**Background**
Our university laboratory studies touch in virtual reality. A user wears a headset, walks about an indoor room and should feel life-size virtual objects. We need a mobile robot base that follows the user and carries a force-feedback arm. Our own technicians will build one, and will maintain and rewire it themselves.

**Goals**
- Follow the user at 0.4 m/s in any direction, without turning first.
- Give the hand 1 N steadily and 4 N briefly, in every direction, out to 350 mm from the arm's upright axis.
- Adjust the arm's working height under power by at least 450 mm.
- Drive and lift for 2 hours between charges.
- Stop within 0.1 m from full speed when the user or an attendant on either side hits a stop button.

**Constraints**
- Quantity: one a year.
- Mass at most 90 kg. It must pass an 800 mm doorway with its leads hanging.
- The floor has dips of 4 mm; all wheels must keep driving.
- A 40 N push at the hand must neither tip nor damage it.
- Drives run on 24 V, none above 150 W, to suit our chargers and spares.
- Gaps that close under power follow ISO 13854.
- It carries our laptop (358 x 250 x 28 mm closed base), a tracker, and two sensor boxes (40 x 140 x 270 mm stacked). At the hand sits our six-axis force sensor: 17 mm across, 14.5 mm long, three M2 threads on a 12.5 mm circle in each face, overload limit 1.6 N m.
- The ceiling supplies 230 V and the headset cords.
- Bought parts and outside work: about EUR 25,000, without the equipment we own.
- The workshop turns, mills, welds, folds, prints and assembles. Local firms offer casting, moulding, cutting, grinding, extrusion, spring making, plating and circuit boards.

The designer's answer:

## What the hand and the room ask

1. **Load cases.** I budget 77 kg. The hand can rise to 1.89 m, so a 40 N push there tips with 40 x 1.89 = 76 N m. Stretched out, the hand is 405 mm from the upright axis. There 4 N needs 1.6 N m, and a 40 N push gives 16 N m.

2. **Four Mecanum wheels at the corners.** Two driven wheels with castors must turn before they can follow a sidestep. Three omni wheels on a 300 mm radius put the tipping edge only 150 mm from the middle: 77 x 9.81 x 0.15 / 1.89 = 60 N at the hand, with little to spare while braking. Four wheels, whose slanted rollers touch the floor at least 227 mm out, stand 91 N. The doorway limits the track. The base is 606 mm over its side screws, which leaves room for the leads.

3. **A lift under a short arm.** An arm that covered the height itself would reach some 225 mm further, to 0.63 m. It would need 0.63 N m for 1 N instead of 0.41, and the hand would feel its longer links.

4. **A frame of screwed plate.** For one machine, castings need patterns, and welds need a fixture and straightening. Laser-cut 6061 plates, 6 mm thick, take M3 threads in their edges and come apart for changes. This choice serves the cost aim most.

## Keeping every wheel on the floor

5. **Sprung wheel modules.** On a rigid frame a 4 mm dip unloads one wheel, and a Mecanum base then drifts off its course. Each module hangs on two equal links, 98 mm long and 40 mm apart, so the wheel stays upright. Two springs of about 10 N/mm, squeezed from 50 to 43 mm, carry 140 N. In a 4 mm dip they still press with 3 x 20 = 60 N. Their telescopic guides stop the travel at 5 mm droop and 8 mm bump, and silicone grease damps them.

6. **Wheel drive.** Accelerating at 0.5 m/s², 3% rolling drag and a 40 N push add up to 38.5 + 22.7 + 40 = 101 N, or 25 N x 0.06 m = 1.5 N m a wheel. Diagonally only two wheels drive, with 2.1 N m each. A 60 W gearmotor with a 43:1 gearhead gives 2.6 N m, 7 at peak, and 99 rpm on a 120 mm wheel is 0.62 m/s ahead or sideways, and 0.44 m/s diagonally. With 49:1 the diagonal would fall just short, at 0.39 m/s. The coupling is good for 9 N m. Two 6901 bearings carry the wheel, so the gearhead doesn't. At full bump, with a sideways thrust and the load on a roller's end, one sees about 390 N against a static rating above 1 kN.

7. **Turned rollers.** Six rollers a wheel, each of two acetal halves, follow a true circle. Forty-eight halves don't pay for a mould.

## Raising the arm without trapping anyone

8. **Ball screw and rail.** I allow 15 kg on the carriage, 147 N. A belt hoist on a 20 mm radius would need 2.9 N m, a 16:1 gearhead for a 0.18 N m motor. A screw of 10 mm lead needs only a 3:1 belt: 0.18 x 3 x 2π / 0.010 x 0.9 = 305 N. The 150 W motor turns it at 1,200 rpm for 200 mm/s. The stroke is 500 mm between the buffers.

9. **Column.** An 80 x 70 x 8 mm channel holds a size 15 rail. The carriage's weight and a 40 N push at the highest hand give 39 + 41 = 80 N m. Over blocks 90 mm apart that is 0.9 kN each, against several kilonewtons. The rail's seat and both ends are milled in one set-up, so the screw stands parallel to the rail.

10. **Gaps.** The slider's wings leave the column through 8 mm slots, too narrow for a finger. Even on the hard stop, the moving frame stays 200 mm above the deck and 180 mm above the bar on it. The uprights and the case pass the column's head at 25 mm, the carriage plate at 17 mm. The slider's wings end below in wedges, and a 170 mm stop tube round the screw keeps these 124 mm above the deck. A 90 mm tube would leave 44 mm: enough for a finger, not for a hand. The longer tube costs 80 mm of column, and the whole stroke lies that much higher.

## A light touch at the hand

11. **Wire drives.** A 0.03 N m motor needs at least 0.405 / 0.03 = 13.5:1 at the turret. Gears would add backlash and friction that the hand feels. A steel wire round a 10 mm capstan and a 75 mm radius sector gives 15:1. The two levers share a fixed drum at 12.4:1. A spring keeps each wire at 43 N.

12. **Balanced parallelogram.** Both links are 210 mm. The elbow's motor stays near the shoulder and works through a 35 mm crank. The two motors and a steel counterweight sit on the levers' tails, so gravity takes almost no torque. At the end of the range a 40 N push puts 40 x 210 / 18 = 467 N on the parallel link.

13. **Tubes.** The arm's tubes are 7075, 10 x 1 mm. The worst place is the upper arm's root, when the stretched arm is pushed sideways: 40 x 360 / 58 = 248 MPa, about half of what 7075-T6 bears. The turret's two 6001 bearings, 52 mm apart, take at most 40 x 495 / 52 = 381 N.

## Power, stopping and leads

14. **Supply.** Six 12 V, 7 Ah batteries make three 24 V pairs: two for the drives, one for the logic, which therefore stays awake after a stop. The arm and laptop use the ceiling feed, so the batteries needn't carry them.

15. **Stopping.** Two buttons on the side posts and one on the arm's case cut the drivers and the arm, drop the lift's brake and lay the wheel motors on 3.3 ohm resistors.

16. **Leads.** Wheel leads enter through grommets in the end walls. Six leads to the carriage are clamped on the beam and hang in a bight, with no drag chain to fit; the laptop's video lead hangs free. Every motor has a plug.

17. **Bought parts.** Motors, drivers, screw, rail, bearings, couplings, switches and batteries are catalogue goods.

## Making

- **Plates:** laser-cut, drilled and tapped in jigs, edges broken or tumbled. Holes stay square to the faces, and edge threads lie mid-thickness.
- **Cheeks, links, lugs, levers:** milled, bearing seats bored.
- **Column, posts, battens, frame bars:** sawn from stock sections, then drilled; the column is also milled.
- **Shafts, pins, guides, rollers:** turned.
- **Belt cap and hollow grip ball:** printed in PA12, with openings for the powder.
- **Laptop rest:** 5052 sheet, one bend.
- **Springs:** coiled. **Controller board:** etched and soldered.

## Assembly and service

1. Screw the walls to the floor plate; add the spring plates.
2. Build the wheels, then the modules round them; hang them on their links and springs.
3. Fit the battery frame and the centre deck with its posts.
4. Close the lift unit on the bench, lower it through the deck and screw it to the floor.
5. Lay the rear deck and screw the column to the beam; fit belt, control box and switch panel.
6. Add the shelf frame, case and arm; hang the wires from the front and tension them.
7. Fit laptop, boxes and leads.
8. Load the batteries last. The front deck is their hatch.

## Check against the brief

- **Speed 0.4 m/s, any direction:** met. The motors allow 0.62 m/s ahead and sideways, and 0.62 / √2 = 0.44 m/s diagonally; their 2.6 N m covers the 2.1 needed. The controller must hold the base to 0.4 m/s in every direction, to keep the stop short; that limit is still to be programmed.
- **Force 1 N and 4 N:** met. The worst case is sideways at full reach: 0.45 / 0.405 = 1.1 N and 1.8 / 0.405 = 4.4 N.
- **Reach 350 mm:** met, 405 mm ahead. Low and near, the case's front corners get in the ball's way; the laboratory must say whether it needs that space.
- **Height 450 mm:** met, about 480 mm between the limit switches.
- **2 hours:** to be tested. An estimated 1.6 A on the busier drive pair uses 3.2 of 7 Ah.
- **Stop within 0.1 m:** to be tested; I estimate 0.077 m from 0.4 m/s at 77 kg. The distance grows with weight and speed: 0.077 x 90/77 = 0.09 m at the full 90 kg, but 0.077 x 0.62/0.4 = 0.12 m from the speed that the motors allow. Hence the controller's limit.
- **90 kg:** met on the 77 kg budget; to be weighed. That leaves 90 - 77 = 13 kg for the parts still to be drawn.
- **800 mm doorway:** met, under 690 mm with leads and the arm ahead.
- **4 mm dips:** met, 5 mm droop.
- **40 N push:** met for tipping, which takes about 91 N. Damage is to be tested: the sensor sees 40 x 0.036 = 1.4 N m at mid-length, close to its 1.6, and the glued tube sockets are unproven. At the sensor's far face it is 40 x 0.043 = 1.7, so its maker must say where the limit applies, or the ball must move closer.
- **24 V, 150 W:** met. All motors run on 24 V: the lift's has 150 W, the wheels' 60, the arm's 20.
- **Carried equipment:** met. The rest takes the 358 x 250 mm laptop, the case's top the tracker, and the deck the boxes, 267 mm high when stacked. The force sensor's mounts have three holes on 12.5 mm.
- **ISO 13854:** met beside the column, where the slider's wings end 124 mm above the deck, against the 120 mm needed. The carriage plate slides along the column's cover at a steady 17 mm, which can rub a finger but doesn't close on it: the plate's lower edge rises to 585 + 165 + 200 = 950 mm at most, and so never comes down past the head's top at 980. The frame's 180 mm above the bar, for a leg, and 25 mm at the column's head, for a finger, only equal the limits, so it must be drawn further off by its tolerances. Its 200 mm above the deck suits a leg, but a head needs 300: the lower stop must rise by 100 mm, and the column grow as much to keep the stroke, or a guard keep heads out. Missed at the arm: levers and turret close right on to their stop pins, and the links to 35 x sin 31° - 10 = 8 mm, against 25. Covers must be drawn there. Other gaps are to be measured on the built machine.
- **Cost:** not costed; bought parts and outside work must be priced against the EUR 25,000. Screwed plate, stock sections, turned rollers and catalogue drives serve it.

Someone who leans on the raised case with about 115 N tips the robot, because the doorway rules out a much wider track. Outriggers would lie under the feet of a user who can't see them, since the ball swings out past the deck's sides. Instead, a label on the case's top plate warns against leaning, and an attendant must stay within reach of whoever wears the headset; that makes the risk smaller, but doesn't remove it. It stays open until the laboratory says whether it can work on those terms.

The lift's brake holds through the belt, so a broken belt lets the carriage run down to its buffer; the gaps below remain. A power-off brake must sit on the ball screw itself, good for well over 147 x 0.010 / 2π = 0.23 N m, with a switch that sets it when the belt breaks. This is missed so far: the brake's seat over the belt, the longer screw end and the way the switch feels the belt are still to be worked out.

Also unsolved: wrenching the ball can overload the sensor. A joint that gives way first must be added between them.

Trade-offs I accept: the arm has no brakes, and nothing is sealed beyond the bearings.

The model that follows doesn't have the screw's brake, the arm's covers, the joint at the force sensor or the frame's wider gaps yet. Please don't build from it until they are drawn in.

design.py (build123d, millimetres) builds the pieces and their assembly, and ends with product, the parts list, where each made piece names the folder of its shop programs. Its other words: bodies: what moves as one, the first standing still; joins: how the copies of a body hold; joints: a tree, each at 0 in the pose drawn; stops: copies that meet at the end of a range; loops: pins that close a linkage; couples: gears, screws, belts and cables; rolls: how it runs on the floor; springs: their two ends; cables: drawn only; order: each copy with the way it comes from, and how far; show: about six seconds of the product at work; along: threaded on before the wire is fixed; yearly: how many are made in a year; spec: the ratings, loads, sizes and flows of such a product; drives: what moves each axis; tools: tool points with their payload; tolerances: datums, sizes and fits that matter, by piece. Part 1 of 6:

FILE: design.py
"""Mobile haptic interface: a sprung Mecanum base, a ball-screw lift and a cable-driven force-feedback arm."""

from functools import cache
from math import acos, asin, atan2, cos, degrees, hypot, radians, sin, sqrt, tan

from build123d import *


X, Y, Z = Vector(1, 0, 0), Vector(0, 1, 0), Vector(0, 0, 1)
BOTH = (-1, 1)
PITCH = {2: 0.4, 2.5: 0.45, 3: 0.5, 4: 0.7, 5: 0.8, 6: 1}
CLEAR = {2: 2.4, 2.5: 2.9, 3: 3.4, 4: 4.5, 5: 5.5, 6: 6.6}
BEARINGS = {684: (4, 9, 4), 688: (8, 16, 5), 698: (8, 19, 6), 6000: (10, 26, 8), 6001: (12, 28, 8), 6901: (12, 24, 6)}
LEAD_IN, SEAT_TIGHT, PLASTIC_TIGHT = 0.4, 0.01, 0.04  # bearing seats are N7 in metal
EDGE_BREAK = 0.3  # the plates' cut edges are chamfered or tumbled, and drawn square
PIN_TIGHT, PIVOT_TIGHT = 0.02, 0.03  # interference of ground dowels and of turned pins

# Deck and underbody
DECK_X, DECK_Y, DECK_TOP, DECK_T = 300, 310, 245, 5  # half width, half length
DECK_SEAM = 98
UNDER = DECK_TOP - DECK_T
WALL = 6
BELLY = 47
FLOOR_TOP = BELLY + WALL
SIDE_X, LONG_X, RIB_X = DECK_X - WALL / 2, 147, 62  # middle planes of the walls
CROSS_Y, END_Y = 89, 235
SIDE_SLOPE = ((CROSS_Y + WALL / 2, 144), (240, 200))
SPRING_PLATE_Z, SPRING_PLATE_T, SPRING_PLATE_Y = 214, 5, 242
WALL_END_Z = SPRING_PLATE_Z + SPRING_PLATE_T
EDGE_SCREW_Y = [128 + 31 * i for i in range(6)]
CENTRE_SCREW_Y = (-45, 15)
LONG_SCREW_Y, DECK_SPARE_HOLE = (220, 251, 282), (-44, -234)
SIDE_SCREW_Z = [89 + 28 * i for i in range(6)]
WALL_SCREW_Z = (75, 140, 205)
SPRING_PLATE_SCREWS = [(x, y) for x in (SIDE_X, LONG_X, RIB_X) for y in (303, 266)]
FLOOR_SCREWS = [(s * x, e * y) for s in BOTH for e in BOTH for x, y in ((LONG_X, 45), (LONG_X, 190), (185, CROSS_Y), (260, CROSS_Y), (80, END_Y))]
BATTEN_W, BATTEN_H = 10, 12
SIDE_BATTEN_X, END_BATTEN_Y = 274, 291
BATTEN_SCREWS = [90 * (i - 2.5) for i in range(6)]
LEAD_HOLE, LEAD_X, LEAD_Z = 28, 20, 155  # the wheel motors' leads leave the end walls here
BATTERY = (65, 151, 94)  # six stand on end under the front deck, their poles toward an aisle between them
BATTERY_PITCH, BATTERY_X, BATTERY_Y, BATTERY_POLE, BATTERY_FUSE = 66, 46, 132.5, (22, 63.5), (12, 8, 18)
BATTERY_FRAME_Y, BATTERY_PLAY = 26, 0.5
BATTERY_POST, BATTERY_POST_X = (12, 152), 32
BATTERY_CLAMP_Z, BATTERY_CLAMP_W = FLOOR_TOP + WALL + BATTERY_POST[1], 30
BATTERY_PAD, BATTERY_PAD_X = (20, 128, 10), BATTERY_X + BATTERY[2] / 2  # the foam is squeezed to 7

# Wheel modules; x counts outward from the middle, y is that of the rear pair
WHEEL_R, WHEEL_X, AXLE_Y, WHEEL_PHASE = 60, 253.5, -282, 52
CHEEK_T, CHEEK_GAP = 8, 73
CHEEK_OFF = (CHEEK_GAP + CHEEK_T) / 2
MOTOR_PLATE_X = 162
MOTOR_FACE_X = MOTOR_PLATE_X - CHEEK_T / 2
MODULE_TOP, MODULE_T, MODULE_BOTTOM, BOTTOM_T = 133, 6, 31, 5
MODULE_UNDER = MODULE_TOP - MODULE_T
MODULE_REAR, MODULE_FRONT, HOUSING_FRONT, MODULE_IN = -311, -210, -249, 4
CHEEK_FRONT = MODULE_FRONT - WALL
PLATE_X = (WHEEL_X + CHEEK_OFF, WHEEL_X - CHEEK_OFF, MOTOR_PLATE_X)
TOP_SCREW_Y = [-292 + 20 * i for i in range(4)]
COVER_Y = (AXLE_Y - 25, AXLE_Y + 25)
COVER_SCREW_X = (20, 49, 109, 138)
BOTTOM_SCREW_X, COVER_END_SCREWS = COVER_SCREW_X[::3], [(y, z) for y in COVER_Y for z in (50, 110)]
GROOVE_X, GROOVE_END, GROOVE_HOLE_Y = (179, 199), -229, (-299, -274, -249)
MODULE_LEAD, MODULE_LEAD_D = (26, -272), 14  # with a grommet
GEARHEAD_D, GEARHEAD_PILOT, GEARHEAD_PCD, GEARHEAD_L, WHEEL_MOTOR_L, WHEEL_ENCODER_L = 42, 28, 35, 45, 67, 20
SHAFT_D, SHAFT_BODY_D, SHAFT_FLAT, SHAFT_FLAT_L = 12, 14, 5, 13
COUPLING_D, COUPLING_L, COUPLING_X, COUPLING_SCREW, COUPLING_TONGUE = 40, 30, 192, 9, 10
ROLLERS, ROLLER_CIRCLE, ROLLER_SLANT, ROLLER_ARC = 6, 47, 45, 29
ROLLER_GAP, ROLLER_ROOT_SEAT, ROLLER_NECK, ROLLER_TIP_SEAT = 4, 8, 25, 29  # along the roller, from the lug's middle
ROLLER_PIN_D, ROLLER_BORES, ROLLER_THREAD = BEARINGS[688][0], (9, 7), 7
ROLLER_PIN_SEAT, ROLLER_PIN_FLANGE, ROLLER_FLOAT, TIP_BEARINGS = 9, 10.5, 0.3, 2
HUB_AF, HUB_W = 44, 26
LUG_T, LUG_D, LUG_NECK, LUG_FOOT, LUG_SCREW = 6, 24, 14, (27, 14, 4), 10.5
LUG_BOSS_D, LUG_BOSS_L, ROLLER_PIN_GROOVE = 14, 14, (7.5, 3.2)  # the bosses reach into both half rollers
CROSS_PIN = (4, 40)  # hub and shaft are reamed together, and two lugs cover its ends
MOTOR_PLUG = (18, 12, 6)

# Suspension
LINK_L, LINK_X, LINK_W, LINK_T, LINK_END = 98, 222, 77.8, 10, 7
LINK_Z = (118, 78)
PIVOT_T, PIVOT_OFF = 10, 10
PIVOT_X = (LINK_X - 45, LINK_X + 45)
PIVOT_SCREW_Z = (91, 105)
BODY_PIVOT_Y = -CROSS_Y - WALL / 2 - PIVOT_OFF
LINK_PIN, BUSH = (6, 24), (8, 12, 10)  # dowel; bush outside, flange, length
SHOCK_X, SHOCK_Y = (272, 82), -280
EAR_W, EAR_L, EAR_BASE, EAR_PIN_Z, EAR_R = 8, 62, 3, 8, 7
EAR_SCREW_Y = (-27, -17, 17, 27)
LOW_EAR, HIGH_EAR = 10, 12.2
LOW_EYE_Z, HIGH_EYE_Z = MODULE_TOP + EAR_PIN_Z, SPRING_PLATE_Z - EAR_PIN_Z
EYE_PIN_D, EYE_TO_SEAT, EYE_END, SEAT_T = 5, 11, 6, 2
ROD_EYE = 2 * LOW_EAR - EAR_W - 0.4
SPRING_D, SPRING_WIRE, SPRING_COILS, SPRING_FREE = 21, 2.5, 6, 50
SPRING_L = HIGH_EYE_Z - LOW_EYE_Z - 2 * EYE_TO_SEAT
GUIDE_D, GUIDE_ROD_D, GUIDE_ROD_TOP, GUIDE_SPIGOT = 14.8, 8, 39, 3  # the rod runs in silicone damping grease
BUMP, DROOP, DROOP_THREAD = 8, 5, 10

# Control box
BOX_X, BOX_REAR, BOX_FRONT, BOX_TOP, PANEL_T = 155, -193, -96, 515, 3
BOX_SIDE_X = BOX_X - WALL / 2
BOX_IN = (BOX_REAR + PANEL_T, BOX_FRONT - PANEL_T)
PANEL_SCREW_Z = [259 + 29 * i for i in range(9)]
BACK_SCREW_Z = PANEL_SCREW_Z[::4]
BOX_SCREW_Y = (-170, -119)
BOX_FOOT_X, BOX_FOOT_Y = 120, (-178, -146)
BOX_LEAD, BOX_LEAD_D, LID_LEAD = (0, -140), 40, (70, -130)
BATTERY_SWITCH_X = [-118 + 30 * i for i in range(6)]
TOGGLES = [(x, 320) for x in BATTERY_SWITCH_X] + [(64, 307), (114, 307), (-22, 447)]
TOGGLE_BUSH, TOGGLE_BODY = 12, (20, 33, 18)
SOCKET_Z, SOCKET = 282, (9, 14)
BUS_BARS, BUS_BAR = [(43, 356, 160), (-90, 375, 87)], 12  # middle and screw pitch of the return bar and the logic strip
TIE_MOUNT, TIE_MOUNT_AT = (10, 10, 12), [(-122, 419), (135, 433)]  # they hold the loom
PANEL_SPARE_HOLES = [(-40, 420), (-17, 409), (125, 412)]
DISPLAY, DISPLAY_AT = (62, 30), (-82, 447)
METER, METER_AT = (42, 26), [(20 + 45 * i, 450) for i in range(3)]
DRIVER, DRIVER_AT = (50, 90, 22), [(-116 + 58 * i, 440) for i in range(5)]
CONTACTOR, CONTACTOR_AT = (45, 70, 40), (60, 325)
BRAKING_RELAY, BRAKING_RELAY_AT = (36, 70, 35), (105, 325)
RESISTOR, RESISTOR_AT = (20, 36, 10), [(60 + 24 * i, 271) for i in range(4)]
FUSE_BLOCK, FUSE_BLOCK_AT, FUSE_BLOCK_DEPTH, FUSE_PITCH = (40, 94, 20), (-82, -150), 14, 7  # in the lid, behind the laptop
RELAY, RELAY_AT = (18, 70, 20), [(-17 + 21 * i, 325) for i in range(3)]
FUSE_HOLDER_AT, FUSE_HOLDER_BUSH, FUSE_HOLDER_L = (-155, 356), 12, 22
BOARD, BOARD_AT, BOARD_HOLES, SPACER_H = (100, 70, 2), (-80, 335), (90, 60), 7
BOARD_PORTS = {"supply": (-35, -29), "brake": (-24, -29), "coil": (-11, -29), "left stop": (2, -29), "right stop": (15, -29), "case": (31, -29), "low limit": (44, -14), "home": (44, 0), "high limit": (44, 14),
               "inhibit": (34, 29), "bus": (20, 29), "laptop": (6, 29), "display": (-20, 29)}
SIDE_LEAD_X, SIDE_LEAD_Y, SIDE_LEAD_D = BOX_X + 7, -72, 16
TAB, TAB_T = 9, 3  # mounting tabs of the bought modules

# Posts and linear unit
GUSSET_X, GUSSET_T, GUSSET_REAR, GUSSET_TOE, GUSSET_NECK, GUSSET_KNEE, POST_TOP = 180, 8, -86, 24, -42, 560, 760
GUSSET_SCREW_Y = (-70, -30, 10)
POST = (14, 8)
POST_SCREW_Z = [265 + 28 * i for i in range(5)] + [500, 620, 750]
STOP_AT, STOP_HOLE, STOP_EAR = (-40, 675), 22.5, 18
STOP_PANEL, STOP_FACE, STOP_KEY = 5, 31, (3.4, 12.9)  # spot faces and keyway for a 22 mm operator to IEC 60947-5-1
TERMINAL, TERMINAL_Z = (20, 44, 10), 721
SERVICE_PLUG, SERVICE_PLUG_AT = (30, 54, 32), (-45, 428)
BEAM_Z, BEAM, BEAM_SCREW = 735, (40, 10), (22, 10)
CLAMP_X, CLAMP_WAY, CLAMP_PITCH, BEAM_EARTH_X = 120, (34, 6), 46, 84
COLUMN_W, COLUMN_D, COLUMN_WALL, COLUMN_BACK = 80, 70, 8, -60
COLUMN_GROOVE, COLUMN_GROOVE_Y = (6, 1.5), -38
FOOT_T, HEAD_Z, HEAD_T = 12, 960, 20
COLUMN_Z = FLOOR_TOP + FOOT_T
COLUMN_SCREWS = [(s * 36, y) for s in BOTH for y in (-48, -10)]
COLUMN_DOWEL, COLUMN_DOWEL_HOLE, COLUMN_DOWELS = (4, 16), 4.02, [(s * 36, -29) for s in BOTH]
WEB_Y, COLUMN_FRONT = COLUMN_BACK + COLUMN_WALL, COLUMN_BACK + COLUMN_D
COLUMN_SLOT, COLUMN_COVER_T, COLUMN_COVER_SCREW_X = 8, 6, 24  # the slider's wings come out through two slots too narrow for a finger
COLUMN_COVER_Y = COLUMN_FRONT + COLUMN_SLOT
FINGER_GAP = 25  # ISO 13854, between the shelf frame and the column
RAIL_SEAT = (18, 1)  # milled in the web; the rail lies against its left edge
RAIL_Y = WEB_Y - RAIL_SEAT[1]
RAIL, RAIL_Z, RAIL_L, RAIL_PITCH = 15, 275, 680, 60
RAIL_SCREW_Z = [RAIL_Z + 10 + RAIL_PITCH * i for i in range(12)]
BLOCK, BLOCK_HOLES, BLOCK_Z = (47, 24, 61), (38, 30), (75, 165)  # size 15 flanged blocks
SCREW_Y, SCREW_D, SCREW_LEAD, SCREW_JOURNAL = -5, 16, 10, 42
NUT_D, NUT_L, NUT_FLANGE, NUT_PCD = 28, 47, (48, 40, 10), 38  # DIN 69051 nut
NUT_SEAT, NUT_BORE, SCREW_WAY = 39, NUT_D + 1, (19, 53)  # the nut finds its place on the screw before it is tightened
SLIDER_W, SLIDER_H, SLIDER_Z = 60, 200, 585
SLIDER_BACK, WING_BACK, SLIDER_FRONT = RAIL_Y + BLOCK[1], COLUMN_FRONT + 1, COLUMN_COVER_Y - 1
HORN_X, HORN_Z = (47, 59), (200, 260)  # on the hard stop the wings stay 120 over the deck where they leave the column, to ISO 13854, and the frame they carry 200
WING_Z = (110, 150)  # below that, wings and horns run out as wedges
SLIDER_SCREWS = [(s * sum(HORN_X) / 2, z) for s in BOTH for z in (HORN_Z[0] + 9, HORN_Z[1] - 7)]
LIFT_DOWN, LIFT_UP = 335, 165
LOWER_BUFFER, BUFFER_STROKE = (22, 28, 15), 5  # bore, outside and length; after its stroke the nut stands on the stop tube
STOP_TUBE_L = SLIDER_Z - LIFT_DOWN - NUT_FLANGE[2] - BUFFER_STROKE - COLUMN_Z
STOP_TUBE_BORE, STOP_TUBE_FLANGE, STOP_TUBE_PCD, BUFFER_SEAT = 18, (44, 4), 37, STOP_TUBE_L + BUFFER_STROKE - LOWER_BUFFER[2]
LIFT_MOTOR_Y, LIFT_MOTOR_D, LIFT_MOTOR_L, LIFT_MOTOR_PCD, LIFT_MOTOR_WEB = SCREW_Y - 79.5, 40, 126, 22, 5
MOTOR_FLAT, PULLEY_SCREW_Z, PULLEY_HUB = 0.5, (4.5, 5.2), (11, 6.5)
BELT_SET, BELT_SLOT = 3, 4  # the motor slides in slots to tension the belt
RETAINER, RETAINER_PCD = (24, 46, 2), 38
BELT_PITCH, BELT_W, PULLEY_TEETH = 3, 9, (48, 16)
HEAD_W, HEAD_REAR, HEAD_FRONT, CAP_H = 85, -112, COLUMN_COVER_Y + COLUMN_COVER_T, 32
CAP_SCREWS = [(s * 33, -104) for s in BOTH] + [(s * 33, 14) for s in BOTH]
SENSOR_Y, SENSOR_Z = -22, (258, 460, 942)

# Shelf frame, of 20 x 20 slotted profile
BAR, BAR_SLOT, BAR_CORE, BAR_BORE = 20, 6, 8, 4.2
CARRIAGE_T, CARRIAGE_X, CARRIAGE_H = 8, 115, 100
CARRIAGE_Y = HEAD_FRONT + FINGER_GAP - CARRIAGE_T
UPRIGHT_X, UPRIGHT_Z, SHELF_Z, SHELF_L = 105, SLIDER_Z + HORN_Z[0], 1180, 280
UPRIGHT_Y = CARRIAGE_Y + CARRIAGE_T + BAR / 2
UPRIGHT_SCREW_Z = [UPRIGHT_Z + 15 + 35 * i for i in range(3)]
BRACE_RUN, STRAP_PITCH, STRAP_T = 260, 40, 3
SHELF_BOLT_Y, CORNER_BLOCK = 213, 18
STOP_BAR_X, STOP_BAR_Y, STOP_BAR_SCREW_X = 215, 48, 160

# Force-feedback arm and its case
CASE_X, CASE_Y, CASE_H, CASE_T, CASE_POST, CASE_PANEL_T, CASE_GROOVE = 165, (49, 319), 110, 5, 30, 2, 4
CASE_Z = SHELF_Z + BAR
CASE_TOP = CASE_Z + CASE_H + 2 * CASE_T
CASE_POSTS = [(s * (CASE_X - CASE_POST / 2), y) for s, y in ((-1, CASE_Y[0] + CASE_POST / 2), (1, CASE_Y[0] + CASE_POST / 2), (1, CASE_Y[1] - CASE_POST / 2), (-1, CASE_Y[1] - CASE_POST / 2))]
ARM_SUPPLY, ARM_SUPPLY_AT = (81, 232, 31), (55, 184)
ARM_CARD, ARM_CARD_AT = (44, 110, 18), (136, 184)
ARM_CONTACTOR_AT, FRONT_STOP_AT = (-88, 268), (105, 65)  # the user's stop button is at the free hand
AMPLIFIER_AT, CASE_EARTH = [(-30, 123), (-30, 243), (-135, 184)], (-70, 75)
STUD, PANEL_STUD_Z, TOP_STUD, EARTH_LUG = (4, 12), 97, (-70, 160), (4.3, 9, 1.5)  # earth studs
TURRET_Y, TURRET_D, TURRET_H, TURRET_PCD, TURRET_BORE = 218, 44, 60, 36, 22
SECTOR_R, SECTOR_T, SECTOR_PCD, SECTOR_SCREW_Z = 75, 10, 22, 7
SECTOR_Z = CASE_TOP + TURRET_H + 6
CAPSTAN_D, CAPSTAN_L, CAPSTAN_BORE, CAPSTAN_Z, CAPSTAN_SCREW_Z = 10, 16, 4, 3.5, 3
CAPSTAN_PITCH, CAPSTAN_FLANGE = 0.5, (11, 1)  # a fine thread is the wire's groove
WIRE_D, WIRE_GAP, WIRE_TURNS, FERRULE = 0.45, 1, 3, (1, 1.8, 3)
WIRE_CHEEK, WIRE_LIP, WIRE_CORNER = 1.5, 6, 3.5  # the wires end on an open step across the front of sector and drum
WIRE_POST, WIRE_POST_NECK, WIRE_POST_AT, WIRE_POST_SUNK = (3, 8), (1.6, 1, 6.5), -39, 4.5  # neck: diameter, width and height
TENSION_LUG, TENSION_LUG_AT, TENSION_GAP = (5, 10), -32, 10  # thickness and height of the lug and of the slide's wall
TENSION_SLIDE, TENSION_POST_AT = (21.5, 3.5, 5), 18.5  # length, sole and width
SECTOR_FLOOR, DRUM_FLOOR, DRUM_LANES, DRUM_ANCHORS = 16, 38, (9.5, 5), (11, 5)
WIRE_SPRING_D, WIRE_SPRING_WIRE, WIRE_SPRING_COILS, WIRE_SPRING_FREE, WIRE_SPRING_L = 5.5, 0.9, 16, 22, 32  # 43 N
TURRET_MOTOR_R = SECTOR_R + WIRE_GAP + CAPSTAN_D / 2
TURRET_MOTOR_Y = TURRET_Y - TURRET_MOTOR_R
STAND_D, STAND_PCD = 38, 32
ARM_MOTOR_D, ARM_MOTOR_L, ARM_ENCODER_L, ARM_MOTOR_PCD = 25, 55, 18, 17
SHOULDER_Z, YOKE_X, YOKE = 1490, 54, (8, 20)
DRUM_R, DRUM_T, DRUM_SCREW_Z = 62, 14, (-20, -42)
MOTOR_CIRCLE = DRUM_R + WIRE_GAP + CAPSTAN_D / 2
ARM_L, CRANK_L, ARM_T, ARM_H, TUBE_D, TUBE_WALL = 210, 35, 14, 13, 10, 1  # upper arm, parallel link and forearm lie in the plane x = 0
AXLE_COLLAR, AXLE_THREAD, SHIM_T, PIN_THREAD, PIN_HEAD, ELBOW_PIN_HEAD, PIVOT_WASHER = 10.5, 10, 1, 10, (10, 2), (11, 2), (5.3, 12, 2)
ARM_BEARING, EYE_BEARING, ARM_SPACER, WEB_LEDGE = 698, 688, (8.1, 10), 1.5
EYE_W, SADDLE_L, ARM_HUB_W, CRANK_W, LEVER_BOSS, LEVER_GAP = 20, 20, 34, 36, 23, 2
ARM_ANGLE, CRANK_ANGLE = 39, 118
TURRET_SWING, SHOULDER_RANGE, ELBOW_RANGE = 80, (-70, 48), (-48, 70)
CRANK_X, ARM_HUB_X, ARM_MOTOR_X = -(LEVER_GAP + CRANK_W) / 2, (LEVER_GAP + ARM_HUB_W) / 2, DRUM_T + 6 - YOKE_X
CRANK_CLAMP_X, CRANK_PIN_X, CRANK_PIN_SEAT = CRANK_X - (CRANK_W - SADDLE_L) / 2, -EYE_W / 2 - SHIM_T, 16
FORK_W, FORK_SLOT, FORK_ROOT = 32, EYE_W + 2 * SHIM_T + 0.04, 61
STOP_PIN, ELBOW_STOP_PIN, TURRET_STOP_R, LEVER_STOP_LEAD = 8, (5, 32), 68, 31  # a stop pin stands so many degrees beyond the end of its range
TURRET_STOP_LEAD = degrees(acos((TURRET_STOP_R ** 2 + TURRET_MOTOR_R ** 2 - ((STAND_D + STOP_PIN) / 2) ** 2) / (2 * TURRET_STOP_R * TURRET_MOTOR_R)))
LEVER_STOP_R, ELBOW_STOP_LEAD = (ARM_H + STOP_PIN) / 2 / sin(radians(LEVER_STOP_LEAD)), degrees(asin((ARM_H + ELBOW_STOP_PIN[0]) / CRANK_L))
FOREARM_RANGE = [round(apart + ARM_ANGLE - CRANK_ANGLE) for apart in (ELBOW_STOP_LEAD, 180 - ELBOW_STOP_LEAD)]
EYE_D, EYE_NOSE, HUB_NOSE, BLOCK_NOSE, SOCKET_DEPTH = 20, 24, 30, 78, 12
SADDLE_W, SADDLE_SCREW, CAP_T, HUB_CLAMP_X = 39, 16, 15.5, 13
COUNTERWEIGHT = (46, 22, 44)  # with the motors it balances the arm in every pose
FOREARM_END, ADAPTER_L, FORCE_SENSOR, BALL_D = 150, 17, (17, 14.5), 60
FORCE_SENSOR_PCD, FORCE_SENSOR_THREAD, ADAPTER_FLANGE, BALL_FOOT = 12.5, 3.5, 3, (19, 9)  # three M2 screws in each face of the sensor

# Laptop and accessories
LAPTOP_AT, LAPTOP_TILT, LAPTOP, LID_FOLD, LID, SCREEN = (-78, -264, 506), 77, (358, 250, 28), 20.5, (250, 9), (331, 207)
SCREEN_FOOT = 24
REST_W, REST_L, REST_T, REST_LIP, REST_BEND, REST_PAD, REST_CORNER = 316, 230, 3, 24, 4, 1, 8
BRACKET_X, BRACKET_FOOT, BRACKET_SCREW_Y, REST_SCREW_Y = (-135, -29), (-188, -104), (-175, -120), (70, 170)
HOOK_X, HOOK, HOOK_GAP, HOOK_BEVEL, HOOK_PAD = 68, (8, 6, 46), 2.5, (10, 4), (8, 32, 2)
WHITE_BOX, WHITE_BOX_AT = (38, 140, 165), (209, -179)
BLACK_BOX = (40, 140, 102)
WHITE_BOX_FEET = [(y, z) for y in (-35, 45) for z in (24, 141)]
STRIP, STRIP_AT, STRIP_SOCKET_Z = (52, 34, 182), (95, 998), (32, 80, 130)  # a finger's gap from the column's head
STRIP_TAB, STRIP_SCREW_Z = (40, 3, 20), (STRIP_AT[1] - BAR / 2, SHELF_Z + BAR / 2)
STRIP_INLET = (-6, -STRIP[1] / 2, STRIP[2])  # IEC 60320 C14; the overhead cord pulls out of it
TIE_Z, TIE, TIE_X = (1054, 1173), (4, 1), 136
SPLITTER, SPLITTER_AT, SPLITTER_LEAN = (100, 24, 92), (-109, 1032), -7
VIDEO_ADAPTER = (34, 15, 32)
TRACKER, TRACKER_AT = (120, 26, 18), (-90, 103)
WARNING, WARNING_AT = (70, 30, 0.5), (-110, 280)
BEAD_L, LEAD_TIE_Z = 24, (278, 333)
MAINS_ADAPTER, MAINS_ADAPTER_AT = (140, 26, 66), (62, -174)


def at(point, way):
    """A place at the point, with its z axis along the way."""
    return Location(Plane(Vector(point), z_dir=way))


def drill(points, way, d, depth, pointed=False):
    with Locations(*[at(p, way) for p in points]):
        Cylinder(d / 2, depth, align=(Align.CENTER, Align.CENTER, Align.MIN), mode=Mode.SUBTRACT)
        if pointed:
            with Locations((0, 0, depth)):
                Cone(d / 2, 0, 0.3 * d, align=(Align.CENTER, Align.CENTER, Align.MIN), mode=Mode.SUBTRACT)


def tap(points, way, d, depth):
    """A blind thread, with its tap drill three pitches deeper."""
    drill(points, way, d - PITCH[d], depth + 3 * PITCH[d], pointed=True)
    drill(points, way, d, depth)


def sink(points, way, d, depth):
    """A clearance hole, countersunk for an ISO 10642 screw."""
    drill(points, way, CLEAR[d], depth)
    with Locations(*[at(p, way) for p in points]):
        Cone(1.12 * d, 0, 1.12 * d, align=(Align.CENTER, Align.CENTER, Align.MIN), mode=Mode.SUBTRACT)


def seat(point, way, d, depth, through=False, pointed=False):
    """A fitting bore, with a lead-in at each mouth."""
    drill([point], way, d, depth, pointed)
    with Locations(at(point, way), *[at(Vector(point) + way * depth, -way)] * through):
        Cone(d / 2 + LEAD_IN, d / 2, LEAD_IN, align=(Align.CENTER, Align.CENTER, Align.MIN), mode=Mode.SUBTRACT)


def socket(point, way):
    drill([point], way, 6, 6)


def housing(size, tight=SEAT_TIGHT):
    """The bore that grips a bearing's outer ring."""
    return round(BEARINGS[size][1] - tight, 2)


def pressed(d):
    """The reamed hole that grips a pin."""
    return round(d - PIN_TIGHT, 2)


def block(xs, ys, zs, mode=Mode.ADD):
    with Locations((min(xs), min(ys), min(zs))):
        Box(abs(xs[1] - xs[0]), abs(ys[1] - ys[0]), abs(zs[1] - zs[0]), align=(Align.MIN,) * 3, mode=mode)


def rod(point, way, d, length, mode=Mode.ADD):
    with Locations(at(point, way)):
        Cylinder(d / 2, length, align=(Align.CENTER, Align.CENTER, Align.MIN), mode=mode)


def outline(points, plane=Plane.XY):
    """A sketch through corners (u, v), or (u, v, radius) where they are rounded."""
    with BuildSketch(plane, mode=Mode.PRIVATE) as sketch:
        with BuildLine():
            Polyline(*[p[:2] for p in points], close=True)
        make_face()
        for u, v, r in (p for p in points if len(p) > 2):
            fillet(sketch.vertices().sort_by_distance((u, v, 0))[0], r)
    return sketch.sketch


def slab(points, plane, start, thickness, mode=Mode.ADD):
    extrude(outline(points, plane.offset(start)), amount=thickness, dir=plane.z_dir, mode=mode)


def turned(points, axis=Axis.Z):
    """Revolves corners (radius, place along the axis)."""
    revolve(outline(points, Plane.XZ) if axis == Axis.Z else outline([(a, r) for r, a in points]), axis=axis)


def mirrored(half):
    return half + [(-p[0], *p[1:]) for p in reversed(half)]


def window(u0, u1, v0, v1, r):
    return [(u0, v0, r), (u1, v0, r), (u1, v1, r), (u0, v1, r)]


def ring_of(d, count, start=0):
    return [polar(d / 2, start + 360 * i / count) for i in range(count)]


def polar(r, angle):
    return r * cos(radians(angle)), r * sin(radians(angle))


def span(middle, size):
    return middle - size / 2, middle + size / 2


# ---------------------------------------------------------------- standard parts


def hex_socket(top, across, depth):
    slab(ring_of(across / cos(radians(30)), 6), Plane.XY, top - depth, depth, Mode.SUBTRACT)


def shank(d, length):
    return [(0, -length), (0.38 * d, -length), (d / 2, 0.12 * d - length)]


@cache
def cap_screw(d, length):
    head, key = {2: (3.8, 1.5), 3: (5.5, 2.5), 4: (7, 3), 5: (8.5, 4)}[d]
    with BuildPart() as part:
        turned(shank(d, length) + [(d / 2, 0), (head / 2, 0), (head / 2, d), (0, d)])
        hex_socket(d, key, 0.55 * d)
    return part.part


@cache
def button_screw(d, length):
    head, key = 1.9 * d, {2.5: 1.5, 3: 2, 4: 2.5, 5: 3}[d]
    with BuildPart() as part:
        turned(shank(d, length) + [(d / 2, 0), (head / 2, 0), (0.45 * head, 0.22 * d), (0.2 * head, 0.55 * d), (0, 0.55 * d)])
        hex_socket(0.55 * d, key, 0.35 * d)
    return part.part


@cache
def sunk_screw(d, length):
    with BuildPart() as part:
        turned(shank(d, length) + [(d / 2, -0.62 * d), (1.12 * d, 0), (0, 0)])
        hex_socket(0, {3: 2, 4: 2.5, 5: 3}[d], 0.45 * d)
    return part.part


@cache
def set_screw(d, length):
    with BuildPart() as part:
        turned(shank(d, length) + [(d / 2, 0), (0, 0)])
        hex_socket(0, d / 2, 0.6 * d)
    return part.part


@cache
def nut(d, across, height):
    with BuildPart() as part:
        slab(ring_of(across / cos(radians(30)), 6), Plane.XY, 0, height)
        drill([(0, 0, 0)], Z, d, height)
    return part.part


@cache
def lock_nut():
    with BuildPart() as part:
        add(nut(5, 8, 4.7))
        turned([(2.5, 4.7), (3.75, 4.7), (3.2, 6.2), (2.5, 6.2)])
    return part.part


@cache
def gland():
    with BuildPart() as part:
        turned([(3.25, -8), (6, -8), (6, 5.5), (8.35, 5.5), (8.35, 16), (6, 22), (3.25, 22)])
        add(nut(12, 15, 3.5))
    return part.part


@cache
def dowel(d, length):
    with BuildPart() as part:
        turned([(0, 0), (0.4 * d, 0), (d / 2, 0.1 * d), (d / 2, length - 0.1 * d), (0.4 * d, length), (0, length)])
    return part.part


@cache
def stud(d, length):
    with BuildPart() as part:
        turned([(0, 0), (d / 2, 0), *[(r, -z) for r, z in reversed(shank(d, length))]])
    return part.part


@cache
def sleeve(bore, outside, length):
    with BuildPart() as part:
        rod((0, 0, 0), Z, outside, length)
        drill([(0, 0, 0)], Z, bore, length)
    return part.part


def washer(d):
    return sleeve(*{3: (3.2, 7, 0.5), 5: (5.3, 10, 1)}[d])


def inner_ring(size):
    bore, outside, width = BEARINGS[size]
    return sleeve(bore, bore + 0.32 * (outside - bore), width)


def outer_ring(size):
    bore, outside, width = BEARINGS[size]
    return sleeve(bore + 0.32 * (outside - bore) + 0.4, outside, width)


@cache
def buffer(d, height):
    with BuildPart() as part:
        turned([(0, 0), (d / 2, 0), (0.42 * d, -height), (0, -height)])
    return part.part


@cache
def grommet(hole, wall):
    r = hole / 2
    with BuildPart() as part:
        turned([(r - 1.5, -1.5), (r + 2.5, -1.5), (r + 2.5, 0), (r, 0), (r, wall), (r + 2.5, wall), (r + 2.5, wall + 1.5), (r - 1.5, wall + 1.5)])
    return part.part


def tab_holes(size):
    return [(0, e * (size[1] - TAB) / 2) for e in BOTH]


@cache
def tabbed_module(size):
    """A bought electric module on z = 0, with a mounting tab at each end and a terminal strip."""
    w, l, h = size
    with BuildPart() as part:
        block(span(0, w), span(0, l), (0, TAB_T))
        block(span(0, w), span(0, l - 2 * TAB), (TAB_T, h))
        block(span(0, w - 8), (TAB - l / 2, TAB + 9 - l / 2), (h, h + 6))
        drill([(x, y, 0) for x, y in tab_holes(size)], Z, CLEAR[3], TAB_T)
    return part.part


# ---------------------------------------------------------------- deck and underbody

DECK_EDGE_SCREWS = [(s * SIDE_X, y) for s in BOTH for y in [*EDGE_SCREW_Y, *CENTRE_SCREW_Y, *(-y for y in EDGE_SCREW_Y)]]
DECK_WALL_SCREWS = [(s * LONG_X, e * y) for s in BOTH for e in BOTH for y in LONG_SCREW_Y]
DECK_BATTEN_SCREWS = [p for s in BOTH for u in BATTEN_SCREWS for p in ((s * SIDE_BATTEN_X, u), (u, s * END_BATTEN_Y))]
BATTERY_POSTS = [(s * BATTERY_POST_X, BATTERY_Y) for s in BOTH]


def deck_plate(y0, y1):
    """A strip of the deck, with the holes for walls and battens that fall in it."""
    here = lambda points: [(x, y, DECK_T) for x, y in points if y0 < y < y1]
    block(span(0, 2 * DECK_X), (y0, y1), (0, DECK_T))
    drill(here(DECK_EDGE_SCREWS), -Z, CLEAR[3], DECK_T)
    drill(here(DECK_BATTEN_SCREWS), -Z, CLEAR[4], DECK_T)
    if here(DECK_WALL_SCREWS):
        sink(here(DECK_WALL_SCREWS), -Z, 3, DECK_T)


@cache
def make_rear_deck():
    with BuildPart() as part:
        deck_plate(-DECK_Y, -DECK_SEAM)
        drill([(s * BOX_FOOT_X, y, 0) for s in BOTH for y in BOX_FOOT_Y], Z, 4, DECK_T)
        drill([(*BOX_LEAD, 0)], Z, BOX_LEAD_D, DECK_T)
        drill([(*DECK_SPARE_HOLE, 0)], Z, CLEAR[3], DECK_T)
    return part.part


@cache
def make_front_deck():
    with BuildPart() as part:
        deck_plate(DECK_SEAM, DECK_Y)
    return part.part


@cache
def make_centre_deck():
    with BuildPart() as part:
        deck_plate(-DECK_SEAM, DECK_SEAM)
        slab(window(*span(0, HEAD_W + 3), COLUMN_BACK - 2, HEAD_FRONT + 2, 2), Plane.XY, 0, DECK_T, Mode.SUBTRACT)
        drill([(s * GUSSET_X, y, 0) for s in BOTH for y in GUSSET_SCREW_Y], Z, CLEAR[4], DECK_T)
        drill([(s * STOP_BAR_SCREW_X, STOP_BAR_Y, 0) for s in BOTH], Z, 5, DECK_T)
        drill([(-SIDE_LEAD_X, SIDE_LEAD_Y, 0)], Z, SIDE_LEAD_D, DECK_T)  # leads of the left stop button and the service plug
    return part.part


@cache
def make_floor():
    wing, nose = (SIDE_X - WALL / 2, CROSS_Y + WALL / 2), (LONG_X + WALL / 2, END_Y + WALL / 2)
    quarter = [nose, (nose[0], wing[1]), wing]
    with BuildPart() as part:
        slab(mirrored(quarter + [(x, -y) for x, y in reversed(quarter)]), Plane.XY, 0, WALL)
        drill([(x, y, 0) for x, y in FLOOR_SCREWS], Z, CLEAR[3], WALL)
        drill([(x, y, 0) for x, y in COLUMN_SCREWS], Z, CLEAR[4], WALL)
        drill([(x, y, 0) for x, y in BATTERY_POSTS], Z, CLEAR[5], WALL)
    return part.part


def spring_plate_taps(x):
    return [y for px, y in SPRING_PLATE_SCREWS if px == x]


def batten_notch(middle):
    u0, u1 = span(middle, BATTEN_W + 1)
    return [(u1, UNDER), (u1, UNDER - BATTEN_H - 0.5), (u0, UNDER - BATTEN_H - 0.5), (u0, UNDER)]


@cache
def make_side_wall():
    (y0, z0), (y1, z1) = SIDE_SLOPE
    with BuildPart() as part:
        slab(mirrored([(y0, BELLY), (y0, z0), (y1, z1), (y1, WALL_END_Z), (DECK_Y, WALL_END_Z), (DECK_Y, UNDER)]), Plane.YZ, -WALL / 2, WALL)
        drill([(-WALL / 2, e * CROSS_Y, z) for e in BOTH for z in SIDE_SCREW_Z], X, CLEAR[3], WALL)
        tap([(0, y, UNDER) for x, y in DECK_EDGE_SCREWS if x > 0], -Z, 3, 8)
        tap([(0, e * y, WALL_END_Z) for e in BOTH for y in spring_plate_taps(SIDE_X)], Z, 3, 8)
    return part.part


@cache
def make_long_wall():
    end = END_Y + WALL / 2
    with BuildPart() as part:
        slab(mirrored([(end, FLOOR_TOP), (end, WALL_END_Z), (DECK_Y, WALL_END_Z), (DECK_Y, UNDER), *batten_notch(END_BATTEN_Y)]), Plane.YZ, -WALL / 2, WALL)
        slab(window(-72, 72, 80, 220, 12), Plane.YZ, -WALL / 2, WALL, Mode.SUBTRACT)
        drill([(-WALL / 2, e * y, z) for e in BOTH for y in (CROSS_Y, END_Y) for z in WALL_SCREW_Z], X, CLEAR[3], WALL)
        tap([(0, y, UNDER) for x, y in DECK_WALL_SCREWS if x > 0], -Z, 3, 8)
        tap([(0, e * y, WALL_END_Z) for e in BOTH for y in spring_plate_taps(LONG_X)], Z, 3, 8)
        tap([(0, y, FLOOR_TOP) for x, y in FLOOR_SCREWS if x == LONG_X], Z, 3, 8)
    return part.part


@cache
def make_cross_wall():
    x0, x1 = LONG_X + WALL / 2, SIDE_X - WALL / 2
    with BuildPart() as part:
        slab([(x0, FLOOR_TOP), (x1, FLOOR_TOP), (x1, UNDER), *batten_notch(SIDE_BATTEN_X), (x0, UNDER)], Plane.XZ, -WALL / 2, WALL)
        drill([(x, -WALL / 2, z) for x in PIVOT_X for z in PIVOT_SCREW_Z], Y, CLEAR[5], WALL)
        tap([(x1, 0, z) for z in SIDE_SCREW_Z], -X, 3, 8)
        tap([(x0, 0, z) for z in WALL_SCREW_Z], X, 3, 8)
        tap([(x, 0, FLOOR_TOP) for x, y in FLOOR_SCREWS if y == CROSS_Y and x > 0], Z, 3, 8)
    return part.part


@cache
def make_end_wall():
    half = LONG_X - WALL / 2
    with BuildPart() as part:
        block((-half, half), span(0, WALL), (FLOOR_TOP, UNDER))
        drill([(s * LEAD_X, -WALL / 2, LEAD_Z) for s in BOTH], Y, LEAD_HOLE, WALL)
        for s in BOTH:
            tap([(s * half, 0, z) for z in WALL_SCREW_Z], -s * X, 3, 8)
        tap([(x, 0, FLOOR_TOP) for x, y in FLOOR_SCREWS if y == END_Y], Z, 3, 8)
    return part.part


@cache
def make_rib():
    with BuildPart() as part:
        slab([(SPRING_PLATE_Y, WALL_END_Z), (DECK_Y, WALL_END_Z), (DECK_Y, UNDER), *batten_notch(END_BATTEN_Y), (SPRING_PLATE_Y, UNDER)], Plane.YZ, -WALL / 2, WALL)
        tap([(0, y, WALL_END_Z) for y in spring_plate_taps(RIB_X)], Z, 3, 8)
    return part.part


@cache
def make_spring_plate():
    with BuildPart() as part:
        block((RIB_X - WALL / 2, DECK_X), (-DECK_Y, -SPRING_PLATE_Y), span(0, SPRING_PLATE_T))
        drill([(x, -y, SPRING_PLATE_T / 2) for x, y in SPRING_PLATE_SCREWS], -Z, CLEAR[3], SPRING_PLATE_T)
        drill([(x + e * HIGH_EAR, SHOCK_Y + y, SPRING_PLATE_T / 2) for x in SHOCK_X for e in BOTH for y in EAR_SCREW_Y], -Z, 3, SPRING_PLATE_T)
    return part.part


@cache
def make_batten():
    with BuildPart() as part:
        block(span(0, 2 * BATTEN_SCREWS[-1] + 20), span(0, BATTEN_W), (-BATTEN_H, 0))
        drill([(x, 0, 0) for x in BATTEN_SCREWS], -Z, 4, BATTEN_H)
    return part.part


@cache
def make_battery():
    w, l, h = BATTERY
    with BuildPart() as part:
        slab(window(*span(0, w), *span(0, l), 3), Plane.XY, 0, h)
        for s in BOTH:
            block(span(s * BATTERY_POLE[0], 6), span(BATTERY_POLE[1], 1), (h, h + 6))  # blade terminals
    return part.part


@cache
def make_battery_fuse():
    """Its holder is pushed on the plus blade."""
    with BuildPart() as part:
        block(span(0, BATTERY_FUSE[0]), span(0, BATTERY_FUSE[1]), (0, BATTERY_FUSE[2]))
        block(span(0, 6), span(0, 1), (0, 6.5), Mode.SUBTRACT)
    return part.part


@cache
def make_battery_frame():
    """Lies on the floor; the batteries stand between it and the walls."""
    aisle, half = BATTERY_X - BATTERY_PLAY, LONG_X - WALL / 2 - BATTERY_PLAY
    rear, front = span(BATTERY_Y, 3 * BATTERY_PITCH)
    with BuildPart() as part:
        slab(mirrored([(half, BATTERY_FRAME_Y), (half, rear), (aisle, rear, 2), (aisle, front, 2)]), Plane.XY, 0, WALL)
        for y0, y1 in ((rear + 10, BATTERY_Y - 12), (BATTERY_Y + 12, front - 10)):
            slab(window(10 - aisle, aisle - 10, y0, y1, 6), Plane.XY, 0, WALL, Mode.SUBTRACT)
        drill([(x, y, 0) for x, y in BATTERY_POSTS], Z, CLEAR[5], WALL)
    return part.part


@cache
def make_battery_post():
    with BuildPart() as part:
        rod((0, 0, 0), Z, *BATTERY_POST)
        tap([(0, 0, 0)], Z, 5, 12)
        tap([(0, 0, BATTERY_POST[1])], -Z, 5, 12)
    return part.part


@cache
def make_strip(size):
    """A piece of foam or rubber tape."""
    with BuildPart() as part:
        block(span(0, size[0]), span(0, size[1]), (0, size[2]))
    return part.part


@cache
def make_battery_clamp():
    """A bar over each row of three; the fuses lie open beside its waist."""
    (inner, outer), (rear, front), waist = span(BATTERY_PAD_X, BATTERY_PAD[0]), span(BATTERY_Y, BATTERY_PAD[1]), span(BATTERY_Y, BATTERY_CLAMP_W)
    with BuildPart() as part:
        slab(mirrored([(inner, waist[0], 6), (inner, rear, 2), (outer, rear, 2), (outer, front, 2), (inner, front, 2), (inner, waist[1], 6)]), Plane.XY, 0, WALL)
        drill([(x, y, 0) for x, y in BATTERY_POSTS], Z, CLEAR[5], WALL)
    return part.part


# ---------------------------------------------------------------- wheel modules


@cache
def make_module_top(hand):
    step = MOTOR_FACE_X - 4
    corners = [(MODULE_IN, MODULE_REAR), (DECK_X, MODULE_REAR, 4), (DECK_X, MODULE_FRONT, 4), (step, MODULE_FRONT), (step, HOUSING_FRONT, 6), (MODULE_IN, HOUSING_FRONT)]
    top = lambda points: [(hand * x, y, MODULE_T) for x, y in points]
    with BuildPart() as part:
        slab([(hand * p[0], *p[1:]) for p in corners], Plane.XY, 0, MODULE_T)
        with BuildSketch(Plane.XY.offset(MODULE_T)):
            with Locations(*[(hand * x, MODULE_REAR) for x in GROOVE_X]):
                SlotOverall(2 * (GROOVE_END - MODULE_REAR), 6, rotation=90)
        extrude(amount=-1, mode=Mode.SUBTRACT)
        drill(top((x, y) for x in GROOVE_X for y in GROOVE_HOLE_Y), -Z, 2.4, MODULE_T)
        drill(top((x, y) for x in PLATE_X for y in TOP_SCREW_Y), -Z, CLEAR[4], MODULE_T)
        drill(top((x, y) for x in COVER_SCREW_X for y in COVER_Y), -Z, CLEAR[3], MODULE_T)
        drill(top((x + e * LOW_EAR, SHOCK_Y + y) for x in SHOCK_X for e in BOTH for y in EAR_SCREW_Y), -Z, 3, MODULE_T)
        drill(top([MODULE_LEAD]), -Z, MODULE_LEAD_D, MODULE_T)
    return part.part


def make_left_module_top():
    return make_module_top(-1)


def make_right_module_top():
    return make_module_top(1)


def module_plate(lower_edge):
    """An upright plate of the module, tapped for the top and the back."""
    slab([(MODULE_REAR, MODULE_UNDER), *lower_edge, (CHEEK_FRONT, WHEEL_R), (CHEEK_FRONT, MODULE_UNDER)], Plane.YZ, -CHEEK_T / 2, CHEEK_T)
    tap([(0, y, MODULE_UNDER) for y in TOP_SCREW_Y], -Z, 4, 9)
    tap([(0, CHEEK_FRONT, z) for z in PIVOT_SCREW_Z], -Y, 4, 9)

@cache
def make_cheek(side):
    with BuildPart() as part:
        module_plate([(MODULE_REAR, 52), (AXLE_Y - 15, 37), (AXLE_Y + 17, 37), (AXLE_Y + 41, WHEEL_R, 8)])
        seat((side * CHEEK_T / 2, AXLE_Y, WHEEL_R), -side * X, housing(6901), BEARINGS[6901][2])
        drill([(side * CHEEK_T / 2, AXLE_Y, WHEEL_R)], -side * X, 18, CHEEK_T)
    return part.part


def make_left_cheek():
    return make_cheek(1)


def make_right_cheek():
    return make_cheek(-1)


@cache
def make_motor_plate():
    with BuildPart() as part:
        module_plate([(MODULE_REAR, MODULE_BOTTOM), (AXLE_Y + 30, MODULE_BOTTOM), (AXLE_Y + 48, WHEEL_R, 8)])
        seat((-CHEEK_T / 2, AXLE_Y, WHEEL_R), X, GEARHEAD_PILOT, CHEEK_T, through=True)
        drill([(-CHEEK_T / 2, AXLE_Y + y, WHEEL_R + z) for y, z in ring_of(GEARHEAD_PCD, 4, 45)], X, CLEAR[4], CHEEK_T)
        drill([(-CHEEK_T / 2, y, z) for y, z in COVER_END_SCREWS], X, CLEAR[3], CHEEK_T)
    return part.part


@cache
def make_module_back():
    with BuildPart() as part:
        block((MOTOR_FACE_X, PLATE_X[0] + CHEEK_T / 2), span(0, WALL), (WHEEL_R + 4, MODULE_UNDER))
        drill([(x, -WALL / 2, z) for x in PLATE_X for z in PIVOT_SCREW_Z], Y, CLEAR[4], WALL)
        drill([(x, -WALL / 2, z) for x in PIVOT_X for z in PIVOT_SCREW_Z], Y, CLEAR[5], WALL)
    return part.part


@cache
def make_motor_cover():
    low = MODULE_BOTTOM + BOTTOM_T
    with BuildPart() as part:
        block((MODULE_IN, MOTOR_FACE_X), span(0, WALL), (low, MODULE_UNDER))
        tap([(x, 0, MODULE_UNDER) for x in COVER_SCREW_X], -Z, 3, 8)
        tap([(x, 0, low) for x in BOTTOM_SCREW_X], Z, 3, 8)
        tap([(MOTOR_FACE_X, 0, z) for _, z in COVER_END_SCREWS[:2]], -X, 3, 9)
    return part.part


@cache
def make_module_bottom():
    with BuildPart() as part:
        block((MODULE_IN, MOTOR_FACE_X), span(0, 60), (0, BOTTOM_T))
        drill([(x, y - AXLE_Y, 0) for x in BOTTOM_SCREW_X for y in COVER_Y], Z, CLEAR[3], BOTTOM_T)
    return part.part


@cache
def make_wheel_gearmotor():
    with BuildPart() as part:
        rod((0, 0, 0), X, GEARHEAD_PILOT - 0.04, 2)
        rod((0, 0, 0), -X, GEARHEAD_D, GEARHEAD_L)
        rod((-GEARHEAD_L, 0, 0), -X, GEARHEAD_D - 2, WHEEL_MOTOR_L)
        rod((-GEARHEAD_L - WHEEL_MOTOR_L, 0, 0), -X, GEARHEAD_D - 8, WHEEL_ENCODER_L)
        drill([(2, 0, 0)], -X, SHAFT_D + 0.06, 22)
        drill([(0, y, z) for y, z in ring_of(GEARHEAD_PCD, 4, 45)], -X, 4, 10)
        socket((-GEARHEAD_L - WHEEL_MOTOR_L - WHEEL_ENCODER_L, 0, 0), X)
    return part.part


@cache
def make_motor_plug():
    """Flat on the motor's end; its leads leave along x."""
    with BuildPart() as part:
        slab(window(*span(0, MOTOR_PLUG[0]), *span(0, MOTOR_PLUG[1]), 1), Plane.XY, 0, MOTOR_PLUG[2])
        rod((0, 0, 0), -Z, 6, 5.5)
    return part.part


@cache
def make_gearmotor_shaft():
    end = COUPLING_X - 1 - MOTOR_FACE_X
    with BuildPart() as part:
        rod((-19.9, 0, 0), X, SHAFT_D, 19.9 + end)
        block((end - 14, end), span(0, SHAFT_D), (SHAFT_FLAT, SHAFT_D), Mode.SUBTRACT)
    return part.part


@cache
def make_coupling():
    r, half = COUPLING_D / 2, COUPLING_L / 2
    with BuildPart() as part:
        turned([(SHAFT_D / 2, -half), (r, -half), (r, -2), (r - 3, -2), (r - 3, 2), (r, 2), (r, half), (SHAFT_D / 2, half)], Axis.X)
        drill([(e * COUPLING_SCREW, 0, 0) for e in BOTH], Z, 5, r)
        for e in BOTH:
            for flank in span(0, COUPLING_TONGUE):  # seams of the disc's two tongues
                block((2, 7), (e * (r - 3), e * r), span(flank, 0.8), Mode.SUBTRACT)
                block((-7, -2), span(flank, 0.8), (e * (r - 3), e * r), Mode.SUBTRACT)
    return part.part


@cache
def make_wheel_shaft():
    shoulder, outer, inner = CHEEK_GAP / 2 - 0.1, CHEEK_GAP / 2 + 7, COUPLING_X + 1 - WHEEL_X
    r, body = SHAFT_D / 2, SHAFT_BODY_D / 2 - 0.01
    with BuildPart() as part:
        turned([(0, inner), (r - 0.5, inner), (r, inner + 0.5), (r, -shoulder), (body - 0.3, -shoulder), (body, 0.3 - shoulder), (body, shoulder - 0.3), (body - 0.3, shoulder), (r, shoulder), (r, outer - 0.5), (r - 0.5, outer), (0, outer)], Axis.X)
        block((inner, inner + SHAFT_FLAT_L), span(0, SHAFT_D), (SHAFT_FLAT, SHAFT_D), Mode.SUBTRACT)
        drill([(0, 0, -SHAFT_BODY_D / 2)], Z, CROSS_PIN[0], SHAFT_BODY_D)
    return part.part


def lug_seat(hand, station):
    """On a flat of the hub: z outward, x along the roller."""
    return Rot(360 / ROLLERS * station, 0, 0) * Pos(0, 0, HUB_AF / 2) * Rot(0, 0, -hand * ROLLER_SLANT)


@cache
def make_hub(hand):
    with BuildPart() as part:
        slab(ring_of(HUB_AF / cos(radians(30)), ROLLERS), Plane.YZ, -HUB_W / 2, HUB_W)
        drill([(-HUB_W / 2, 0, 0)], X, SHAFT_BODY_D, HUB_W)
        drill([(0, 0, -HUB_AF / 2)], Z, CROSS_PIN[0], HUB_AF)
        for station in range(ROLLERS):
            flat = lug_seat(hand, station)
            tap([(flat * Pos(e * LUG_SCREW, 0, 0)).position for e in BOTH], -Plane(flat).z_dir, 3, 7.5)
    return part.part


def make_left_hub():
    return make_hub(-1)


def make_right_hub():
    return make_hub(1)


@cache
def make_roller_lug():
    eye = ROLLER_CIRCLE - HUB_AF / 2
    with BuildPart() as part:
        block(span(0, LUG_FOOT[0]), span(0, LUG_FOOT[1]), (0, LUG_FOOT[2]))
        with BuildSketch(Plane.YZ) as blade:
            with Locations((0, eye)):
                Circle(LUG_D / 2)
            Rectangle(LUG_NECK, eye, align=(Align.CENTER, Align.MIN))
            fillet(blade.vertices().filter_by(lambda v: 1 < v.Y < eye - 1), 4)
        extrude(amount=LUG_T / 2, both=True)
        rod((-LUG_BOSS_L / 2, 0, eye), X, LUG_BOSS_D, LUG_BOSS_L)
        seat((-LUG_BOSS_L / 2, 0, eye), X, ROLLER_PIN_SEAT, LUG_BOSS_L, through=True)
        drill([(0, 0, eye)], Z, 3, LUG_D / 2)
        drill([(e * LUG_SCREW, 0, 0) for e in BOTH], Z, CLEAR[3], LUG_FOOT[2])
    return part.part


ROLLER_SCREW_Z = ROLLER_TIP_SEAT + TIP_BEARINGS * BEARINGS[684][2]


@cache
def make_roller_pin():
    """Pressed into its lug up to the flange, and locked by a set screw in its groove. The tip bearings are clamped on it; the root bearings float off its own shoulders."""
    r, tip, end, shoulder = ROLLER_PIN_D / 2 - 0.005, BEARINGS[684][0] / 2, ROLLER_SCREW_Z - 0.3, ROLLER_ROOT_SEAT - ROLLER_FLOAT
    tight, root, edge = (ROLLER_PIN_SEAT + PIVOT_TIGHT) / 2, ROLLER_PIN_GROOVE[0] / 2, ROLLER_PIN_GROOVE[1] / 2
    half = [(r, shoulder), (r, ROLLER_NECK - 2.5), (tip + 0.7, ROLLER_NECK), (tip + 0.7, ROLLER_TIP_SEAT), (tip, ROLLER_TIP_SEAT), (tip, end - 0.2), (tip - 0.2, end), (0, end)]
    middle = [(tight, -shoulder), (tight, -edge), (root, -edge), (root, edge), (tight, edge), (tight, LUG_BOSS_L / 2), (ROLLER_PIN_FLANGE / 2, LUG_BOSS_L / 2), (ROLLER_PIN_FLANGE / 2, shoulder)]
    with BuildPart() as part:
        turned([(a, -z) for a, z in reversed(half)] + middle + half)
        for e in BOTH:
            tap([(0, 0, e * end)], -e * Z, 2.5, ROLLER_THREAD)
    return part.part


def roller_point(angle):
    """Radius and place along the roller that touch the floor when the wheel has turned by the angle: the rollers' envelope is a true circle."""
    u, slant = radians(angle), radians(ROLLER_SLANT)
    return hypot(cos(slant) * tan(u), 1) * (WHEEL_R * cos(u) - ROLLER_CIRCLE), ROLLER_CIRCLE * cos(slant) ** 2 / sin(slant) * tan(u) + WHEEL_R * sin(slant) * sin(u)


@cache
def make_half_roller():
    """Each bearing lies against a shoulder, so the fits in the plastic carry no thrust."""
    wide, ledge, tip = housing(688, PLASTIC_TIGHT), ROLLER_ROOT_SEAT + BEARINGS[688][2], housing(684, PLASTIC_TIGHT)
    root, end, relief, (long, short) = (roller_point(2.3)[0], ROLLER_GAP), roller_point(ROLLER_ARC), 13, ROLLER_BORES
    with BuildPart() as part:
        with BuildSketch(Plane.XZ):
            with BuildLine():
                ThreePointArc(root, roller_point(17), end)
                Polyline(end, (tip / 2 + 0.2, end[1]), (tip / 2, end[1] - 0.2), (tip / 2, ROLLER_TIP_SEAT), (short / 2, ROLLER_TIP_SEAT), (short / 2, ROLLER_NECK + 0.3 * (long - short)), (long / 2, ROLLER_NECK),
                         (long / 2, ledge + 1), (relief / 2, ledge + 1), (relief / 2, ledge), (wide / 2, ledge), (wide / 2, ROLLER_ROOT_SEAT), (wide / 2 + 0.3, ROLLER_ROOT_SEAT - 0.3), (wide / 2 + 0.3, ROLLER_GAP), root)
            make_face()
        revolve(axis=Axis.Z)
    return part.part


# ---------------------------------------------------------------- suspension


@cache
def make_link():
    with BuildPart() as part:
        block(span(0, LINK_W), span(0, LINK_L + 2 * LINK_END), span(0, LINK_T))
        slab(window(-27, 27, -36, 36, 8), Plane.XY, -LINK_T / 2, LINK_T, Mode.SUBTRACT)
        for s in BOTH:
            for e in BOTH:
                seat((s * LINK_W / 2, e * LINK_L / 2, 0), -s * X, pressed(LINK_PIN[0]), 15, pointed=True)
    return part.part
